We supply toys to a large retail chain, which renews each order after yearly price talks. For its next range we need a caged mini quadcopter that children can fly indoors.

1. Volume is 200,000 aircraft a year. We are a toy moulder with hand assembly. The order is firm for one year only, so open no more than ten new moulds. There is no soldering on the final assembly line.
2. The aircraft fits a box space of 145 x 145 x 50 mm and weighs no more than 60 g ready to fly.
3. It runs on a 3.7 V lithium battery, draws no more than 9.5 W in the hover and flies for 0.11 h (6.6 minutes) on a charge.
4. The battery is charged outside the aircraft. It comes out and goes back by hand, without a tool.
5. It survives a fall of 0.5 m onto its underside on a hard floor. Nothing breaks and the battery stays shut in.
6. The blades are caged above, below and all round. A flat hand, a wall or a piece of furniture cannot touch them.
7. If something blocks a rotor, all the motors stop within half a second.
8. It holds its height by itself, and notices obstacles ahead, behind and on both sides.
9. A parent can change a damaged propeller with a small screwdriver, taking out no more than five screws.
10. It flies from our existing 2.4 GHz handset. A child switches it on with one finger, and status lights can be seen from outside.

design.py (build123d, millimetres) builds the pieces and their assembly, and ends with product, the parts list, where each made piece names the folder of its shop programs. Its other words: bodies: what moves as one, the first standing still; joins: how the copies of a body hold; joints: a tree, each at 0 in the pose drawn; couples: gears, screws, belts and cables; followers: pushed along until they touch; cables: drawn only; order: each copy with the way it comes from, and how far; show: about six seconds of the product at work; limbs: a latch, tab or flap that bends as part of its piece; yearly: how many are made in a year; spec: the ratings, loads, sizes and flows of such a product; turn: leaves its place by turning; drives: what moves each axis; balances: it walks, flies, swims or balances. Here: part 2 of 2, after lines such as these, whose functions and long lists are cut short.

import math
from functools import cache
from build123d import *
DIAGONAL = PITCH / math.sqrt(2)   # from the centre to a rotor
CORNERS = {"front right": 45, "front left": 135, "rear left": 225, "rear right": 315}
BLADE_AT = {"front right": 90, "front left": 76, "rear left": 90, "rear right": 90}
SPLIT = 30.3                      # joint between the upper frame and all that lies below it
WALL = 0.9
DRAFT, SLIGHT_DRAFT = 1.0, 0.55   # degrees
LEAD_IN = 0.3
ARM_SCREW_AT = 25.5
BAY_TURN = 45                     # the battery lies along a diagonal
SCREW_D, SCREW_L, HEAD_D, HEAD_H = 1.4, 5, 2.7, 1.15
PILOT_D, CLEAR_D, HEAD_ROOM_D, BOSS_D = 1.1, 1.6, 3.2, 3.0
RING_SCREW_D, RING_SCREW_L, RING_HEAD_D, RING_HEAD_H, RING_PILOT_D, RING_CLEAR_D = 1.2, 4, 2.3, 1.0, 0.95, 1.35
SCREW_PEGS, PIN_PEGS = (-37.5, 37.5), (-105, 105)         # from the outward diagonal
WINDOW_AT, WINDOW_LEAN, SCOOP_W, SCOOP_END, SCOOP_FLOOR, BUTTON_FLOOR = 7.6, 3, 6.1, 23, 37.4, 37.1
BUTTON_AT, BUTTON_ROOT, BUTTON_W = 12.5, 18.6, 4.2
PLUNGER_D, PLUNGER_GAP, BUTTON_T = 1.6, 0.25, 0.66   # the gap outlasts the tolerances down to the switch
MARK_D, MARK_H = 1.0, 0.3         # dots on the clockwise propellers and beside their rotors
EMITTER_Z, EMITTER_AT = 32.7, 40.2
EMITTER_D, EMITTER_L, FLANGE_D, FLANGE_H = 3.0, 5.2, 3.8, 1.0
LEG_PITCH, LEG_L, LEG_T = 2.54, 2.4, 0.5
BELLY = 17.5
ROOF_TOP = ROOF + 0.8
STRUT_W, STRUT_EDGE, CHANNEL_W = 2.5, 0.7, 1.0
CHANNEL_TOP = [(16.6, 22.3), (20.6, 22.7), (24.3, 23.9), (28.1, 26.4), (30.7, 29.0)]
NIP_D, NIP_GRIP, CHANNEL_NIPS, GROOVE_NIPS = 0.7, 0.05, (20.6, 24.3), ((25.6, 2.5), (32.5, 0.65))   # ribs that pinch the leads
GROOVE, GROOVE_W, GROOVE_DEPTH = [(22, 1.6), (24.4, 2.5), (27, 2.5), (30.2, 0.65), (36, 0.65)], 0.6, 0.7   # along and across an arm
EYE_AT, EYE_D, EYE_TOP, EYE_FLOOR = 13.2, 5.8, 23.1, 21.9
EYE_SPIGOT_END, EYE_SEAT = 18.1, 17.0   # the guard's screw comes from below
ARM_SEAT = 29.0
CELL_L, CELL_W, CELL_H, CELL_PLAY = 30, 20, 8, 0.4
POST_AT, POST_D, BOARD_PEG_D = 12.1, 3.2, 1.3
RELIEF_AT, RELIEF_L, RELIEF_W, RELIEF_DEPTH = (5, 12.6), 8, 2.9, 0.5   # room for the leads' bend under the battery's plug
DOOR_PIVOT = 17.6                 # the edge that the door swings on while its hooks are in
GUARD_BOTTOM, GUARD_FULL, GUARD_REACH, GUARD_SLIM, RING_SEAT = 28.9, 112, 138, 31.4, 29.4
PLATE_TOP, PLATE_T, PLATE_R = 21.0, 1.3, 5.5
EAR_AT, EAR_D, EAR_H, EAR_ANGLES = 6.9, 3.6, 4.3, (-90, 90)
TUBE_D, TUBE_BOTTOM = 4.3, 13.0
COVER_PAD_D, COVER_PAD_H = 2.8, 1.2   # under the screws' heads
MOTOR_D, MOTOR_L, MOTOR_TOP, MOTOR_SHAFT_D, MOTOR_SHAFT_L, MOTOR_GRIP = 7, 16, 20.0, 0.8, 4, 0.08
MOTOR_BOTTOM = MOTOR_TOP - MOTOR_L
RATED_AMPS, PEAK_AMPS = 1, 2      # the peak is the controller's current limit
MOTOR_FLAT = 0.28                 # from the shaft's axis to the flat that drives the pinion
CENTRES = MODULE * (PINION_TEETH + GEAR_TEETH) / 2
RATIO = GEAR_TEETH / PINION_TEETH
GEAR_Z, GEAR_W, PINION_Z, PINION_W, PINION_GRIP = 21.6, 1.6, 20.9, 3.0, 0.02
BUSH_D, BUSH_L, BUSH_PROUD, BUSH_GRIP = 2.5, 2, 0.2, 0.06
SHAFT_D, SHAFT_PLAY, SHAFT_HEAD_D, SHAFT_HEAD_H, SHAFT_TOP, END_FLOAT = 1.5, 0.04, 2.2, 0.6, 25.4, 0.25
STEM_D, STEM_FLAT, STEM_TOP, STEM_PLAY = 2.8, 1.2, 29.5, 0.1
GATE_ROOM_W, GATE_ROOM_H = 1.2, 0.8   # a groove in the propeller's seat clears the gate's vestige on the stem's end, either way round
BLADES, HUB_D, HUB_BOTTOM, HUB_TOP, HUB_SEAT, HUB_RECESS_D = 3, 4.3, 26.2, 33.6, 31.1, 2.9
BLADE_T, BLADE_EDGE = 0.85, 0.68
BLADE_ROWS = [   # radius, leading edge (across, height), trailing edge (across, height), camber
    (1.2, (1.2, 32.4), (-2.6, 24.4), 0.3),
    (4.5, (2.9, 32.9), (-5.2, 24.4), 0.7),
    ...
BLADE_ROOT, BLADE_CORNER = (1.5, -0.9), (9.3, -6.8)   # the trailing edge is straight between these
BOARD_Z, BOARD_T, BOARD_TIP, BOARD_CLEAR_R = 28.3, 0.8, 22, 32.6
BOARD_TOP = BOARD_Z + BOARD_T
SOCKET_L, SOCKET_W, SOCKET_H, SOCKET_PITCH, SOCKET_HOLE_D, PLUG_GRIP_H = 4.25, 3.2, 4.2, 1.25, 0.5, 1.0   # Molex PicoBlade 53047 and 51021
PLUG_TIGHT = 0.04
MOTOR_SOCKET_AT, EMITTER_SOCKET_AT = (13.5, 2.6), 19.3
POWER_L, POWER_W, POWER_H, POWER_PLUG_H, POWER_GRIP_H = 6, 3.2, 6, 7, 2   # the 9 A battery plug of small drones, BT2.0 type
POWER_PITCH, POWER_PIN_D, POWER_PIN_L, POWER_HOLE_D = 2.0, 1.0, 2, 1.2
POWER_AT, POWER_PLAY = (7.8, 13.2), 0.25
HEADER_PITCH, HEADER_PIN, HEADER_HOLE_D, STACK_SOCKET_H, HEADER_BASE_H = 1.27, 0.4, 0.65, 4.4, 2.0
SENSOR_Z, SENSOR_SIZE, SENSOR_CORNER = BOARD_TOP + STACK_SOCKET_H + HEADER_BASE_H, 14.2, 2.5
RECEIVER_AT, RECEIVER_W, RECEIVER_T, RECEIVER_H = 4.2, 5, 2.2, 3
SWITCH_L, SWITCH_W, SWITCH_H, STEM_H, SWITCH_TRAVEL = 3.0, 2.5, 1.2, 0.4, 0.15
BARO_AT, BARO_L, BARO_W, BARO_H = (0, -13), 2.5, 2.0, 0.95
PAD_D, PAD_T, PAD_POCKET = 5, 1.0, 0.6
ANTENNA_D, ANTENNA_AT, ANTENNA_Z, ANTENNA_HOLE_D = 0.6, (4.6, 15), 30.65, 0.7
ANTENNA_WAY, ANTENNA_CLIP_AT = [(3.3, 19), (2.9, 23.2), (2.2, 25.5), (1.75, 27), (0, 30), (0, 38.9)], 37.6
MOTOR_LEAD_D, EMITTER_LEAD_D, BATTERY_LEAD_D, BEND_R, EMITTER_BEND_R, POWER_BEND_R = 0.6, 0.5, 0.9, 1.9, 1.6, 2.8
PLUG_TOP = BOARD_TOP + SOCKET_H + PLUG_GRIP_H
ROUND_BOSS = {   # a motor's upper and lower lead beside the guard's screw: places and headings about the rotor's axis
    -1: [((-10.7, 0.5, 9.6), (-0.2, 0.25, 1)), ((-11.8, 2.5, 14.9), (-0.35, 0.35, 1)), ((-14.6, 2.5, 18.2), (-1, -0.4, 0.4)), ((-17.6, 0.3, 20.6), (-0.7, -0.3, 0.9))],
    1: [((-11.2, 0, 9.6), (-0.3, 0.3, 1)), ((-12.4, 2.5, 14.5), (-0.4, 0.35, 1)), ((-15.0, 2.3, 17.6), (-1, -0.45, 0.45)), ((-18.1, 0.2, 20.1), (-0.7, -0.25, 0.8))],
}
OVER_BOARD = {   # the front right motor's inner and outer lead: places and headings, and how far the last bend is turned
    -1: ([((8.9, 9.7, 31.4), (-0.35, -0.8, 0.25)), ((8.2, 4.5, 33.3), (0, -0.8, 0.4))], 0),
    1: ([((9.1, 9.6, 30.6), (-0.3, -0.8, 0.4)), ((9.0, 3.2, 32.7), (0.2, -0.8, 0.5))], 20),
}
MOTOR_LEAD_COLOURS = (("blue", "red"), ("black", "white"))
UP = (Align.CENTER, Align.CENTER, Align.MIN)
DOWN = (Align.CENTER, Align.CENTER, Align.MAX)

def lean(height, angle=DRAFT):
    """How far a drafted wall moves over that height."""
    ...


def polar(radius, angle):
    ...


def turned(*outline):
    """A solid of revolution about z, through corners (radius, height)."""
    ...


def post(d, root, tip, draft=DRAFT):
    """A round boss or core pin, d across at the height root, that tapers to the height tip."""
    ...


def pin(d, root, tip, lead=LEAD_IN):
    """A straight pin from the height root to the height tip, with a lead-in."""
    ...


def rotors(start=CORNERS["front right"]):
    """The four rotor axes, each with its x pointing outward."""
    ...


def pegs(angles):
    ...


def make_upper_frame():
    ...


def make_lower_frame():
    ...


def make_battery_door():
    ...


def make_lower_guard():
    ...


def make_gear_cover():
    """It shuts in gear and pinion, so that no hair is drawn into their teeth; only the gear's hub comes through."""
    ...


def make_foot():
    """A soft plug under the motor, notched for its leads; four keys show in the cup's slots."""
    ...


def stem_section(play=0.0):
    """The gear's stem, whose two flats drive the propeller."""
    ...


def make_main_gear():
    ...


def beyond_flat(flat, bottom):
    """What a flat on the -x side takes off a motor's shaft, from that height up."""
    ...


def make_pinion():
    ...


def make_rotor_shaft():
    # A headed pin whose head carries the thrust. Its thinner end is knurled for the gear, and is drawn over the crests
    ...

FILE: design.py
def blade_line(row, middle=0.0, edge=0.0):
    """A cambered line from leading to trailing edge, so far off the blade's mean line in its middle and at its edges."""
    x, (y0, z0), (y1, z1), camber = row
    steep = math.hypot(y1 - y0, z1 - z0) / (y0 - y1)
    points = [(x, y0, z0 + edge * steep), (x, (y0 + y1) / 2, (z0 + z1) / 2 + (camber + middle) * steep), (x, y1, z1 + edge * steep)]
    return Edge.make_spline(points, parameters=[0, 0.5, 1])


def blade_section(row):
    top, bottom = (blade_line(row, side * BLADE_T / 2, side * BLADE_EDGE / 2) for side in (1, -1))
    return Face(Wire([top, Edge.make_line(top @ 1, bottom @ 1), bottom, Edge.make_line(bottom @ 0, top @ 0)]))


def blade():
    with BuildPart() as part:
        loft([blade_section(row) for row in BLADE_ROWS])
        along = Vector(BLADE_CORNER) - Vector(BLADE_ROOT)
        split(bisect_by=Plane(BLADE_ROOT, z_dir=along.rotate(Axis.Z, 90)))
    return part.part


@cache
def make_propeller_b():
    """It turns anticlockwise, seen from above."""
    with BuildPart() as part:
        add(turned((0, HUB_BOTTOM), (HUB_D / 2, HUB_BOTTOM), (HUB_D / 2 + lean(4, SLIGHT_DRAFT), STEM_TOP + GATE_ROOM_H), (HUB_D / 2, HUB_TOP), (0, HUB_TOP)))
        with PolarLocations(0, BLADES):
            add(blade())
        with BuildSketch(Plane.XY.offset(HUB_BOTTOM - 2)) as socket:
            add(stem_section(STEM_PLAY))
        extrude(socket.sketch, STEM_TOP - HUB_BOTTOM + 2, mode=Mode.SUBTRACT)
        with BuildSketch(Plane.XY.offset(STEM_TOP)) as groove:
            add(stem_section(STEM_PLAY))
            Rectangle(HUB_D, GATE_ROOM_W, mode=Mode.INTERSECT)
        extrude(groove.sketch, GATE_ROOM_H, mode=Mode.SUBTRACT)
        add(post(HUB_RECESS_D, HUB_TOP + 1, HUB_SEAT, SLIGHT_DRAFT), mode=Mode.SUBTRACT)
        Cylinder(CLEAR_D / 2, 2 * HUB_TOP, mode=Mode.SUBTRACT)
    return part.part


def make_propeller_a():
    # It turns clockwise: with four propellers alike the aircraft could not hold its heading
    with BuildPart() as part:
        add(make_propeller_b().mirror(Plane.XZ))
        x, y, z = blade_line(BLADE_ROWS[2]) @ 0.5
        with PolarLocations(0, BLADES), Locations((x, -y)):
            add(post(MARK_D, z, z + BLADE_T + MARK_H))
    return part.part


# ---------------------------------------------------------------- boards

def board_places():
    """Where the parts that are pieces of their own stand on the flight board: x, y, turn."""
    x, y = MOTOR_SOCKET_AT
    return {
        "motor": [(sx * x, sy * y, 0 if sx > 0 else 180) for sx, sy in ((1, 1), (-1, 1), (-1, -1), (1, -1))],
        "emitter": [(*polar(EMITTER_SOCKET_AT, a), a + 90) for a in range(0, 360, 90)],
        "power": [(*tuple(Vector(POWER_AT).rotate(Axis.Z, BAY_TURN))[:2], BAY_TURN)],
    }


def make_flight_board():
    places = board_places()
    with BuildPart() as part:
        with BuildSketch() as plan:
            Circle(BOARD_TIP)
            with rotors():
                Circle(BOARD_CLEAR_R, mode=Mode.SUBTRACT)
            with PolarLocations(POST_AT, 4, BAY_TURN):
                Circle(CLEAR_D / 2, mode=Mode.SUBTRACT)
            for kinds, pitch, d in ((("motor", "emitter"), SOCKET_PITCH, SOCKET_HOLE_D), (("power",), POWER_PITCH, POWER_HOLE_D)):
                with Locations(*[Location((x, y), turn) for kind in kinds for x, y, turn in places[kind]]), GridLocations(pitch, 0, 2, 1):
                    Circle(d / 2, mode=Mode.SUBTRACT)
            with Locations(ANTENNA_AT):
                Circle(ANTENNA_HOLE_D / 2, mode=Mode.SUBTRACT)
        extrude(plan.sketch, BOARD_T)
    return part.part


def make_sensor_board():
    with BuildPart() as part:
        with BuildSketch() as plan:
            Rectangle(SENSOR_SIZE, SENSOR_SIZE)
            chamfer(plan.vertices(), SENSOR_CORNER)
            with GridLocations(HEADER_PITCH, HEADER_PITCH, 3, 2):
                Circle(HEADER_HOLE_D / 2, mode=Mode.SUBTRACT)
        extrude(plan.sketch, BOARD_T)
    return part.part


def make_barometer_pad():
    """Open-cell foam that keeps the rotors' wash off the barometer's port."""
    with BuildPart() as part:
        Cylinder(PAD_D / 2, PAD_T, align=UP)
    return part.part


# ---------------------------------------------------------------- bought parts

def tapping_screw(d, length, head_d, head_h):
    with BuildPart() as part:
        add(turned((0, -length), (0.15, -length), (d / 2, 0.8 * d - length), (d / 2, 0), (head_d / 2, 0), (head_d / 2, head_h), (0, head_h)))
        fillet(part.edges().group_by(Axis.Z)[-1], 0.35 * d)
        with PolarLocations(0, 2, 0, 180), Locations((0, 0, head_h)):
            Box(d + 0.1, d / 4, d / 2, align=DOWN, mode=Mode.SUBTRACT)
    return part.part


def make_screw():
    return tapping_screw(SCREW_D, SCREW_L, HEAD_D, HEAD_H)


def make_ring_screw():
    return tapping_screw(RING_SCREW_D, RING_SCREW_L, RING_HEAD_D, RING_HEAD_H)


def make_motor():
    """The can with its end cap; the front face is at z = 0."""
    with BuildPart() as part:
        Cylinder(MOTOR_D / 2, MOTOR_L, align=DOWN)
        chamfer(part.edges().filter_by(GeomType.CIRCLE), LEAD_IN)
        Cylinder(MOTOR_SHAFT_D / 2 + 0.02, MOTOR_L - 2, align=DOWN, mode=Mode.SUBTRACT)
    return part.part


def make_motor_shaft():
    with BuildPart() as part:
        add(pin(MOTOR_SHAFT_D, 2.05 - MOTOR_L, MOTOR_SHAFT_L))
        add(beyond_flat(MOTOR_FLAT, PINION_Z + LEAD_IN - MOTOR_TOP), mode=Mode.SUBTRACT)
    return part.part


def make_bush():
    with BuildPart() as part:
        Cylinder(BUSH_D / 2, BUSH_L, align=UP)
        chamfer(part.edges().filter_by(GeomType.CIRCLE), 0.1)
        Cylinder(SHAFT_D / 2, BUSH_L, align=UP, mode=Mode.SUBTRACT)
    return part.part


def make_emitter():
    """A 3 mm lamp along z, with its flange on z = 0."""
    with BuildPart() as part:
        Cylinder(EMITTER_D / 2, EMITTER_L, align=UP)
        fillet(part.edges().group_by(Axis.Z)[-1], EMITTER_D / 2 - 0.1)
        Cylinder(FLANGE_D / 2, FLANGE_H, align=UP)
        with GridLocations(0, LEG_PITCH, 1, 2):
            Box(LEG_T, LEG_T, LEG_L, align=DOWN)
    return part.part


def make_receiver():
    """It looks along +x."""
    with BuildPart() as part:
        Box(RECEIVER_T, RECEIVER_W, RECEIVER_H, align=UP)
        with Locations((RECEIVER_T / 2 - 0.3, 0, RECEIVER_H - 1.3)):
            Sphere(1.15, rotation=(0, 90, 0))
    return part.part


def plug_nose(length, width, depth):
    """What enters a socket: a block with a key on its +y side, from z = 0 down."""
    with BuildPart() as part:
        Box(length - 1, width - 1.2, depth, align=DOWN)
        with Locations((0, width / 2 - 0.6, 0)):
            Box(0.8, 0.6, depth, align=DOWN)
    return part.part


def shroud(length, width, height):
    """The housing of a keyed two-pole socket, with its back on z = 0."""
    with BuildPart() as part:
        Box(length, width, height, align=UP)
        with Locations((0, 0, height)):
            add(plug_nose(length, width, height - 0.7), mode=Mode.SUBTRACT)
    return part.part


def plug(length, width, height, grip):
    """The plug for such a socket; its shoulder is at z = 0."""
    with BuildPart() as part:
        Box(length, width - 0.6, grip, align=UP)
        add(plug_nose(length + PLUG_TIGHT, width, height - 0.8))
    return part.part


def make_socket():
    with BuildPart() as part:
        add(shroud(SOCKET_L, SOCKET_W, SOCKET_H))
        with GridLocations(SOCKET_PITCH, 0, 2, 1):
            Cylinder(SOCKET_HOLE_D / 2 - 0.08, BOARD_T + 0.8, align=DOWN)
    return part.part


def make_plug():
    return plug(SOCKET_L, SOCKET_W, SOCKET_H, PLUG_GRIP_H)


def make_battery_socket():
    """It is soldered through the flight board, with its mouth toward the battery door."""
    with BuildPart() as part:
        add(shroud(POWER_L, POWER_W, POWER_H))
        with GridLocations(POWER_PITCH, 0, 2, 1):
            Cylinder(POWER_PIN_D / 2, POWER_PIN_L, align=DOWN)
    return part.part


def make_battery_plug():
    with BuildPart() as part:
        Box(POWER_L, POWER_W, POWER_GRIP_H, align=UP)
        add(plug_nose(POWER_L + PLUG_TIGHT, POWER_W, POWER_PLUG_H - POWER_GRIP_H))
    return part.part


def make_stack_socket():
    with BuildPart() as part:
        Box(3 * HEADER_PITCH + 0.4, 2 * HEADER_PITCH + 0.5, STACK_SOCKET_H, align=UP)
        with Locations((0, 0, STACK_SOCKET_H)), GridLocations(HEADER_PITCH, HEADER_PITCH, 3, 2):
            Cylinder(HEADER_PIN / 2, 3.2, align=DOWN, mode=Mode.SUBTRACT)
        with Locations((0, HEADER_PITCH + 0.25, STACK_SOCKET_H)):
            Box(1.1, 0.9, 3.2, align=DOWN, mode=Mode.SUBTRACT)
    return part.part


def make_stack_header():
    with BuildPart() as part:
        Box(3 * HEADER_PITCH, 2 * HEADER_PITCH + 0.5, HEADER_BASE_H, align=UP)
        with Locations((0, 0, -3)), GridLocations(HEADER_PITCH, HEADER_PITCH, 3, 2):
            Cylinder(HEADER_PIN / 2, 3 + HEADER_BASE_H + BOARD_T + 0.8, align=UP)
        with Locations((0, HEADER_PITCH + 0.05, 0)):
            Box(1.0, 0.4, 3, align=DOWN)
    return part.part


def make_switch():
    with BuildPart() as part:
        Box(SWITCH_L, SWITCH_W, SWITCH_H, align=UP)
        with Locations((0, 0, SWITCH_H)):
            Cylinder(0.8, 0.6, align=DOWN, mode=Mode.SUBTRACT)
    return part.part


def make_switch_stem():
    with BuildPart() as part:
        Cylinder(0.75, STEM_H + 0.6 - SWITCH_TRAVEL, align=DOWN)
    return part.part


def make_barometer():
    with BuildPart() as part:
        Box(BARO_W, BARO_L, BARO_H, align=UP)
    return part.part


def make_antenna():
    """About a quarter wave of insulated wire, laid along the front arm."""
    with BuildPart() as part:
        with BuildLine() as path:
            FilletPolyline((*ANTENNA_AT, BOARD_Z - 0.5), *[(x, y, ANTENNA_Z) for x, y in (ANTENNA_AT, *ANTENNA_WAY)], radius=1.5)
        with BuildSketch(Plane.XY.offset(BOARD_Z - 0.5)) as section:
            with Locations(ANTENNA_AT):
                Circle(ANTENNA_D / 2)
        sweep(section.sketch, path.line)
    return part.part


def make_battery():
    """A pouch cell, measured over the protection board that is taped on its -x end."""
    with BuildPart() as part:
        Box(CELL_L, CELL_W, CELL_H, align=UP)
        fillet(part.edges().filter_by(Axis.X), 2)
        fillet(part.faces().filter_by(Axis.X).edges(), 0.8)
    return part.part


# ---------------------------------------------------------------- places

def spot(place, x=0.0, y=0.0, z=0.0):
    return [round(v, 3) for v in (place * Pos(x, y, z)).position]


BAY = Rot(Z=BAY_TURN)
FLIP = Rot(X=180)
ARMS = [Rot(Z=a) for a in range(0, 360, 90)]
UNITS = [Rot(Z=a) * Pos(DIAGONAL, 0) for a in CORNERS.values()]
MOTORS = [unit * Pos(-CENTRES, 0) for unit in UNITS]
GEAR_TURNS = [BLADE_AT[name] - a for name, a in CORNERS.items()]
ROTORS = [unit * Rot(Z=turn) for unit, turn in zip(UNITS, GEAR_TURNS)]
PINIONS = [motor * Rot(Z=-turn * RATIO) for motor, turn in zip(MOTORS, GEAR_TURNS)]
SOCKETS = [Pos(x, y, BOARD_TOP) * Rot(Z=turn) for kind in ("motor", "emitter") for x, y, turn in board_places()[kind]]
POWER_SOCKET = BAY * Pos(*POWER_AT, BOARD_Z) * Rot(Y=180)
BATTERY = BAY * Pos(0, 0, BELLY)

if __name__ == "__main__":
    guard, cover, foot, bush, screw, ring_screw = make_lower_guard(), make_gear_cover(), make_foot(), make_bush(), make_screw(), make_ring_screw()
    motor, motor_shaft, pinion, gear, shaft = make_motor(), make_motor_shaft(), make_pinion(), make_main_gear(), make_rotor_shaft()
    propeller_a, propeller_b = make_propeller_a(), make_propeller_b()
    emitter, receiver, lead_socket, lead_plug = make_emitter(), make_receiver(), make_socket(), make_plug()
    assembly = Compound(children=[
        BAY * make_lower_frame(),  # Lower frame-1
        Location() * make_upper_frame(),  # Upper frame-1
        BAY * make_battery_door(),  # Battery door-1
        *[place * guard for place in UNITS],  # Lower guard
        *[place * cover for place in UNITS],  # Gear cover
        *[place * foot for place in MOTORS],  # Foot
        *[place * Pos(Z=PLATE_TOP + BUSH_PROUD - BUSH_L) * bush for place in UNITS],  # Bush
        *[place * Pos(Z=TUBE_BOTTOM - BUSH_PROUD) * bush for place in UNITS],  # Bush
        *[place * Pos(Z=MOTOR_TOP) * motor for place in MOTORS],  # Motor
        *[place * Pos(Z=MOTOR_TOP) * motor_shaft for place in PINIONS],  # Motor shaft
        *[place * pinion for place in PINIONS],  # Pinion
        *[place * gear for place in ROTORS],  # Main gear
        *[place * shaft for place in ROTORS],  # Rotor shaft
        *[place * propeller_b for place in ROTORS[0::2]],  # Propeller B
        *[place * propeller_a for place in ROTORS[1::2]],  # Propeller A
        *[place * Pos(Z=HUB_SEAT) * screw for place in ROTORS],  # Propeller screw
        *[place * Pos(-EYE_AT, 0, EYE_SEAT) * FLIP * screw for place in UNITS],  # Screw
        *[place * Pos(ARM_SCREW_AT, 0, ARM_SEAT) * FLIP * screw for place in ARMS],  # Screw
        *[BAY * Pos(0, side * POST_AT, BOARD_TOP) * screw for side in (-1, 1)],  # Screw
        *[place * peg * Pos(Z=RING_SEAT) * FLIP * ring_screw for place in UNITS for peg in pegs(SCREW_PEGS)],  # Ring screw
        *[place * Pos(*polar(EAR_AT, a), PLATE_TOP + COVER_PAD_H) * ring_screw for place in UNITS for a in EAR_ANGLES],  # Ring screw
        Pos(Z=BOARD_Z) * make_flight_board(),  # Flight board-1
        Pos(*BARO_AT, BOARD_Z) * FLIP * make_barometer(),  # Barometer-1
        Pos(*BARO_AT, ROOF_TOP) * make_barometer_pad(),  # Barometer pad-1
        Pos(0, -BUTTON_AT, BOARD_TOP) * make_switch(),  # Power switch-1
        Pos(0, -BUTTON_AT, BOARD_TOP + SWITCH_H + STEM_H) * make_switch_stem(),  # Switch stem-1
        Location() * make_antenna(),  # Antenna-1
        *[place * lead_socket for place in SOCKETS],  # Socket
        *[place * Pos(Z=SOCKET_H) * lead_plug for place in SOCKETS],  # Plug
        Pos(Z=BOARD_TOP) * make_stack_socket(),  # Stack socket-1
        Pos(Z=BOARD_TOP + STACK_SOCKET_H) * make_stack_header(),  # Stack header-1
        Pos(Z=SENSOR_Z) * make_sensor_board(),  # Sensor board-1
        *[place * Pos(RECEIVER_AT, 0, SENSOR_Z + BOARD_T) * receiver for place in ARMS],  # Infrared receiver
        *[place * Pos(EMITTER_AT, 0, EMITTER_Z) * Rot(Y=90) * emitter for place in ARMS],  # Infrared emitter
        POWER_SOCKET * make_battery_socket(),  # Battery socket-1
        POWER_SOCKET * Pos(Z=POWER_H) * make_battery_plug(),  # Battery plug-1
        BATTERY * make_battery(),  # Battery-1
    ])


# ---------------------------------------------------------------- product

def copies(piece, numbers):
    return [f"{piece}-{n}" for n in numbers]


def lead(colour, d, points):
    """A wire on the frame; each point is a place, a spot in it and the wire's heading there."""
    through = [["frame", spot(place, *at), spot(Rot(*place.orientation), *Vector(*heading).normalized())] for place, at, heading in points]
    return {"d": d, "finish": f"{colour} plastic", "through": through}


def bend(x, y, z, radius, *angles):
    """Points of a wire that curves in the xz plane about that centre, in the order of the angles from +x to +z."""
    way = math.copysign(1, angles[-1] - angles[0])
    return [((x + u * radius, y, z + v * radius), [-v * way, 0, u * way]) for u, v in (polar(1, a) for a in angles)]


def motor_lead(k, side):
    """Side by side up the cup's slot, round the screw's boss, one over the other in the strut's channel, through the wall's slot and across to the plug."""
    y, depth, hand = -side * (MOTOR_LEAD_D / 2 + 0.02), MOTOR_LEAD_D * (1.1 + 0.53 * side), -1 if k % 2 else 1
    beside_can = -CENTRES - (MOTOR_D + MOTOR_LEAD_D) / 2 - 0.05
    way = bend(beside_can + BEND_R, y, MOTOR_BOTTOM, BEND_R, 0, -45, -90, -135, -180) + ROUND_BOSS[side]
    for (r, z), rise, across, drift in zip(CHANNEL_TOP[1:], (0.25, 0.5, 0.87, 1.15), (0, 0, 0.4, CHANNEL_W), (0, 0, 0.3, 0)):
        way.append(((-r, across, z - depth * math.hypot(1, rise)), (-1, drift, rise)))
    to_wall = [(UNITS[k], *[(u, hand * v, w) for u, v, w in point]) for point in way]
    (x, y, _), (points, turn) = board_places()["motor"][k], OVER_BOARD[side]
    east, north = x / abs(x), y / abs(y)
    over_board = [(Location(), *[(east * u, north * v, w) for u, v, w in point]) for point in points]
    pole = Pos(x + east * side * SOCKET_PITCH / 2, y) * Rot(Z=90 - 90 * east + east * north * turn)
    into_plug = [(pole, *point) for point in bend(-BEND_R, 0, PLUG_TOP, BEND_R, 135, 90, 45, 0)]
    return lead(MOTOR_LEAD_COLOURS[k % 2][side > 0], MOTOR_LEAD_D, to_wall + over_board + into_plug)


def emitter_lead(arm, side):
    """Over and down from the plug, along its groove past the screw boss, and up to the emitter's leg."""
    level, (start, outer, turn, inner, end) = SPLIT - GROOVE_DEPTH + EMITTER_LEAD_D / 2 + 0.05, GROOVE
    pole = arm * Pos(EMITTER_SOCKET_AT, side * SOCKET_PITCH / 2) * Rot(Z=side * 20)
    arch = bend(EMITTER_BEND_R, 0, PLUG_TOP, EMITTER_BEND_R, 180, 135, 90, 45, 0) + bend(3 * EMITTER_BEND_R, 0, level + EMITTER_BEND_R, EMITTER_BEND_R, 180, 225, 270)
    slant = Vector(inner) - Vector(turn)
    way = [((*GROOVE_NIPS[0], level), (1, 0, 0)), ((*tuple(Vector(turn) + slant * 0.2)[:2], level), slant), ((*tuple(Vector(turn) + slant * 0.8)[:2], level), slant),
           ((inner[0] + 0.7, inner[1], level), (1, 0, 0)), ((end[0] - 2, end[1], level), (1, 0, 0)),
           ((end[0] - 0.1, (end[1] + LEG_PITCH / 2) / 2, (level + EMITTER_Z) / 2), (1, 0.5, 2.4)), ((EMITTER_AT - LEG_L, LEG_PITCH / 2, EMITTER_Z), (1, 0, 0))]
    return lead("red" if side > 0 else "black", EMITTER_LEAD_D, [(pole, *point) for point in arch] + [(arm, *[(u, side * v, w) for u, v, w in point]) for point in way])


def battery_lead(side):
    """One pole: down from the plug, along the cell's side, and into its taped end. It is 25 long, so that the cell comes out before it is unplugged."""
    (x, y), level = POWER_AT, BELLY + 2.4 - side * 0.5
    pole = BAY * Pos(x + side * POWER_PITCH / 2, y) * Rot(Z=-6 if side > 0 else 26)
    down = bend(-POWER_BEND_R, 0, BOARD_Z - POWER_H - POWER_GRIP_H, POWER_BEND_R, 0, -45, -90)
    along = [((0, RELIEF_AT[1] - 0.2 + side * 0.6, BELLY + 0.8 - side * 0.2), (-1, 0, 0.2 - side * 0.1))]
    along += [((2 - CELL_L / 2 + POWER_BEND_R * (1 - u), CELL_W / 2 + POWER_BEND_R * v, level + 0.15 * u), (-v, -u, 0.1 * v)) for u, v in (polar(1, a) for a in (90, 45, 0))]
    return lead("red" if side > 0 else "black", BATTERY_LEAD_D, [(pole, *point) for point in down] + [(BAY, *point) for point in along])


def turns(anticlockwise, clockwise):
    """Where the rotors stand after so many turns of each diagonal."""
    return {f"{name} rotor": 360 * (anticlockwise if n % 2 else -clockwise) for n, name in NUMBERED}


def put(names, way=None, travel=0):
    return {"put": names, "from": way, "travel": travel} if way else {"put": names}


def rotor_unit(n):
    """A lower guard with its bushes, motor, foot, gear, shaft and gear cover, built aside."""
    return [
        {"group": f"motor {n}", "steps": [put([f"Motor-{n}", f"Motor shaft-{n}"]), put([f"Pinion-{n}"], ABOVE, 6)]},
        {"group": f"unit {n}", "steps": [
            put([f"Lower guard-{n}"]), put([f"Bush-{n}"], ABOVE, 15), put([f"Bush-{n + 4}"], BELOW, 16), put([f"@motor {n}"], BELOW, 26),
            put([f"Foot-{n}"], BELOW, 6), put([f"Main gear-{n}"], ABOVE, 13), put([f"Rotor shaft-{n}"], BELOW, 27),
            put([f"Gear cover-{n}"], ABOVE, 13), put(copies("Ring screw", (2 * n + 7, 2 * n + 8)), ABOVE, 12)]},
    ]


FOUR = range(1, 5)
NUMBERED = list(enumerate(CORNERS, 1))
PROPELLERS = ["Propeller B-1", "Propeller A-1", "Propeller B-2", "Propeller A-2"]
ABOVE, BELOW = [0, 0, 1], [0, 0, -1]
BLACK, WHITE, BLUE = "#1c1d1f plastic", "#f0f0ee plastic", "#22b4ee plastic"
MOTOR_NAME = "coreless DC motor 7 x 16, shaft 0.8 x 4 with a flat, 3.7 V, 17500 rpm/V, 1 A rated, 2 A peak"
SWITCH_NAME = "tactile switch B3U-1000P, 3 x 2.5, 50 mA"

# At 0.55 mN m an ampere, less 0.15 A of friction, through a spur stage that passes 92 %
RATED, PEAK = (round(0.00055 * (amps - 0.15) * RATIO * 0.92, 4) for amps in (RATED_AMPS, PEAK_AMPS))
TOP_RPM = 15000
BUTTON_SWING = round(math.degrees((PLUNGER_GAP + SWITCH_TRAVEL) / (BUTTON_ROOT - BUTTON_AT)) - 0.01, 2)
ON_TOP = [*copies("Socket", range(1, 9)), "Stack socket-1", "Antenna-1", "Power switch-1"]
UNDERNEATH = ["Barometer-1", "Battery socket-1"]

product = {
    "name": "Caged mini quadcopter with infrared obstacle avoidance",
    "yearly": 200000,
    "pieces": {
        "Upper frame": {"folder": "upper_frame", "material": "PA6", "finish": BLACK},
        "Lower frame": {"folder": "lower_frame", "material": "PA6", "finish": BLACK},
        "Lower guard": {"folder": "lower_guard", "material": "PA6", "finish": BLACK},
        "Gear cover": {"folder": "gear_cover", "material": "PA6", "finish": BLACK},
        "Battery door": {"folder": "battery_door", "material": "PA6", "finish": BLACK},
        "Foot": {"folder": "foot", "material": "TPE", "finish": "black rubber"},
        "Propeller A": {"folder": "propeller_a", "material": "PP", "finish": BLUE},
        "Propeller B": {"folder": "propeller_b", "material": "PP", "finish": BLUE},
        "Main gear": {"folder": "main_gear", "material": "PA6", "finish": WHITE},
        "Pinion": {"folder": "pinion", "material": "acetal (POM)", "finish": WHITE},
        "Rotor shaft": {"folder": "rotor_shaft", "material": "stainless steel 304", "finish": "stainless steel"},
        "Flight board": {"folder": "flight_board", "material": "FR4", "finish": "black plastic"},
        "Sensor board": {"folder": "sensor_board", "material": "FR4", "finish": "black plastic"},
        "Barometer pad": {"folder": "barometer_pad", "material": "foam", "finish": "black foam"},
        "Screw": {"bought": f"TAPPING {SCREW_D}x{SCREW_L}", "finish": "blackened steel"},
        "Propeller screw": {"bought": f"TAPPING {SCREW_D}x{SCREW_L}", "finish": "nickel"},
        "Ring screw": {"bought": f"TAPPING {RING_SCREW_D}x{RING_SCREW_L}", "finish": "blackened steel"},
        "Bush": {"bought": "oiled sintered bronze bush 1.5 x 2.5 x 2", "material": "sintered bronze", "finish": "bronze", "grams": 0.04},
        "Motor": {"bought": MOTOR_NAME, "material": "steel", "finish": "nickel", "grams": 2.7},
        "Motor shaft": {"bought": MOTOR_NAME, "material": "steel", "finish": "steel", "grams": 0.07},
        "Battery": {"bought": "lithium polymer pouch cell 8 x 20 x 30, 30.5 long at most over its protection board and thermistor, 3.7 V 380 mAh 25C", "finish": "aluminium", "grams": 10},
        # Two poles of PicoBlade on AWG 28 bear 2 A; a motor draws 1 A at full speed
        "Battery plug": {"bought": "keyed battery plug, BT2.0 type, 2 poles, 2.0 pitch, 9 A", "material": "PA6", "finish": "red plastic", "grams": 0.15},
        "Battery socket": {"bought": "keyed board socket, BT2.0 type, top entry, 2 solid pins 1.0, 2.0 pitch, 9 A", "material": "PA6", "finish": "red plastic", "grams": 0.15},
        "Socket": {"bought": "keyed wafer socket, 2 poles, 1.25 pitch, 2 A", "material": "PA6", "finish": WHITE, "grams": 0.05},
        "Plug": {"bought": "keyed crimp plug, 2 poles, 1.25 pitch, 2 A", "material": "PA6", "finish": WHITE, "grams": 0.03},
        "Stack socket": {"bought": "keyed board socket 2 x 3, 1.27 pitch", "material": "PA6", "finish": "black plastic", "grams": 0.1},
        "Stack header": {"bought": "keyed pin header 2 x 3, 1.27 pitch", "material": "PA6", "finish": "black plastic", "grams": 0.07},
        "Infrared emitter": {"bought": "infrared LED 3 mm, 940 nm, 1.25 V 20 mA 0.025 W", "finish": "#30343c plastic", "grams": 0.1},
        "Infrared receiver": {"bought": "infrared receiver module 38 kHz, side view, 3 V", "finish": "black plastic", "grams": 0.07},
        "Barometer": {"bought": "pressure sensor BMP280", "finish": "steel", "grams": 0.01},
        "Power switch": {"bought": SWITCH_NAME, "finish": "steel", "grams": 0.02},
        "Switch stem": {"bought": SWITCH_NAME, "finish": "black plastic", "grams": 0.003},
        "Antenna": {"bought": "antenna wire 2.4 GHz, 0.6 x 28, insulated", "material": "copper", "finish": WHITE, "grams": 0.03},
    },
    "bodies": {
        "frame": ["Lower frame-1"],
        **{f"{name} rotor": [f"Main gear-{n}", f"Rotor shaft-{n}", PROPELLERS[n - 1], f"Propeller screw-{n}"] for n, name in NUMBERED},
        **{f"{name} armature": [f"Motor shaft-{n}", f"Pinion-{n}"] for n, name in NUMBERED},
        "switch stem": ["Switch stem-1"],
    },

    "joins": [
        *[[f"Bush-{n + lower}", f"Lower guard-{n}", "press"] for n in FOUR for lower in (0, 4)],
        *[[f"{piece}-{n}", f"Lower guard-{n}", "press"] for n in FOUR for piece in ("Motor", "Foot")],
        *[[f"Motor shaft-{n}", f"Pinion-{n}", "press"] for n in FOUR],
        *[[f"Rotor shaft-{n}", f"Main gear-{n}", "press"] for n in FOUR],
        *[[name, "Flight board-1", "solder"] for name in [*ON_TOP, *UNDERNEATH]],
        *[[name, "Sensor board-1", "solder"] for name in ["Stack header-1", *copies("Infrared receiver", FOUR)]],
        # Connectors are held by their sprung contacts and friction locks, and come apart by hand
        *[[f"Plug-{n}", f"Socket-{n}", "press"] for n in range(1, 9)],
        ["Stack header-1", "Stack socket-1", "press"],
        ["Battery plug-1", "Battery socket-1", "press"],
        ["Battery door-1", "Lower frame-1", "snap"],
    ],
    "joints": [
        *[{"name": f"{name} rotor", "type": "hinge", "on": "frame", "moves": f"{name} rotor", "at": spot(UNITS[n - 1], z=PLATE_TOP), "axis": ABOVE} for n, name in NUMBERED],
        *[{"name": f"{name} motor", "type": "hinge", "on": "frame", "moves": f"{name} armature", "at": spot(MOTORS[n - 1], z=MOTOR_TOP), "axis": ABOVE} for n, name in NUMBERED],
        {"name": "switch", "type": "slide", "on": "frame", "moves": "switch stem", "at": [0, -BUTTON_AT, BOARD_TOP + SWITCH_H], "axis": BELOW, "range": [0, SWITCH_TRAVEL]},
    ],
    "couples": [{"follows": f"{name} motor", "drive": f"{name} rotor", "ratio": -RATIO, "between": [f"Pinion-{n}", f"Main gear-{n}"]} for n, name in NUMBERED],
    # The tongue has no stop but the switch, so a finger presses on through any tolerance; its range is the nominal one
    "limbs": [{"name": "power button", "of": "Upper frame-1", "box": [[-BUTTON_W / 2 - 0.02, -BUTTON_ROOT + 0.1, BOARD_TOP], [BUTTON_W / 2 + 0.02, BUTTON_W / 2 + 0.02 - BUTTON_AT, BUTTON_FLOOR + 0.2]],
               "at": [0, -BUTTON_ROOT, BUTTON_FLOOR - WALL / 2], "axis": [-1, 0, 0], "range": [0, BUTTON_SWING]}],
    "followers": [{"joint": "switch", "between": ["Switch stem-1", "power button"], "toward": -1}],
    "drives": [{"joint": f"{name} rotor", "by": [f"Motor-{n}", f"Motor shaft-{n}"], "rated": RATED, "peak": PEAK, "speed": TOP_RPM * 6, "brake": False} for n, name in NUMBERED],
    "balances": True,
    # Rails: VBAT, from the cell (9.5 A), 3.7 V, 2.5 A hovering, 4 A at full speed and 8.1 A at the peak of all four motors; +3V0, from regulator U5, 3.0 V, 60 mA of its 300.
    # Battery: red and black leads to Battery plug-1, in Battery socket-1 (J9) under the flight board; its protection board opens on a short circuit.
    # Motors 1 to 4: VBAT, switched low by the MOSFETs Q1 to Q4 (5.7 A each) with flyback diodes; two leads each to Plug-1 to 4, sockets J1 to J4.
    # All four are wired alike: pin 1, the inner one, is switched (blue or black lead), and pin 2 is VBAT (red or white).
    # Jam cut-out: U1 reads each motor's current on its shunt (R22 to R25, 20 milliohms), holds it to 2 A, and stops all four if one stays there for 0.3 s.
    # Emitters 1 to 4 (D10 to D13): pulsed by processor U1 through 100 ohms, 16 mA; two leads each to Plug-5 to 8, in Socket-5 to 8.
    # Receivers 1 to 4: +3V0, filtered on the sensor board; each has an input of U1, through the stack header J10.
    # Inertial sensor U2 and barometer U3 are on U1's I2C bus, radio U4 on its SPI bus. There are no brakes, encoders or fans.
    # Stop: the power button makes U1 let go of the regulator; the gates are then pulled low and the motors stop.
    "cables": [
        *[motor_lead(k, side) for k in range(4) for side in (-1, 1)],
        *[emitter_lead(arm, side) for arm in ARMS for side in (-1, 1)],
        *[battery_lead(side) for side in (-1, 1)],
    ],
    "order": [
        # Each plug comes crimped on the leads of its motor, emitter or cell. No lead is threaded: every slot, channel and groove on its way is open along one side.
        *[step for n in FOUR for step in rotor_unit(n)],
        {"group": "flight board", "steps": [
            put(["Flight board-1"]), put(["Power switch-1", "Switch stem-1"], ABOVE, 5), put([name for name in ON_TOP if name != "Power switch-1"], ABOVE, 8), put(UNDERNEATH, BELOW, 8)]},
        {"group": "sensor board", "steps": [put(["Sensor board-1"]), put(copies("Infrared receiver", FOUR), ABOVE, 5), put(["Stack header-1"], BELOW, 6)]},
        put(["Lower frame-1"]),
        *[step for n in FOUR for step in (put([f"@unit {n}"], BELOW, 36), put([f"Screw-{n}"], BELOW, 26))],
        put(["Barometer pad-1"], ABOVE, 8),
        put(["@flight board"], ABOVE, 14),
        put(copies("Screw", (9, 10)), ABOVE, 12),
        put(["@sensor board"], ABOVE, 6),
        put(copies("Infrared emitter", FOUR), ABOVE, 10),
        put(copies("Plug", range(1, 9)), ABOVE, 10),
        put(PROPELLERS, ABOVE, 16),
        put(copies("Propeller screw", FOUR), ABOVE, 14),
        put(["Upper frame-1"], ABOVE, 14),
        put(copies("Screw", range(5, 9)), BELOW, 36),
        # To change a propeller, the two ring screws and the strut's screw of its guard come out from below, and the guard tips down on its leads
        put(copies("Ring screw", range(1, 9)), BELOW, 36),
        put(["Battery plug-1"], BELOW, 28),
        put(["Battery-1"], BELOW, 28),
        {**put(["Battery door-1"], BELOW, 25), "turn": {"at": spot(BAY, 0, DOOR_PIVOT, BELLY), "axis": spot(BAY, 1), "angle": 16}},
    ],
    "show": [
        {"move": {"power button": BUTTON_SWING}, "seconds": 0.3},
        {"move": {"power button": 0}, "seconds": 0.3},
        {"light": True, "seconds": 0.4},
        {"move": turns(1, 1), "seconds": 1.5, "steady": True},
        {"move": turns(4, 4), "seconds": 2, "steady": True},
        {"move": turns(7, 6), "seconds": 1.5, "steady": True},
    ],
    "spec": {"size": [131, 131, 40], "grams": 57.5, "volts": 3.7, "watts": 9.5, "run_hours": 0.11},
}
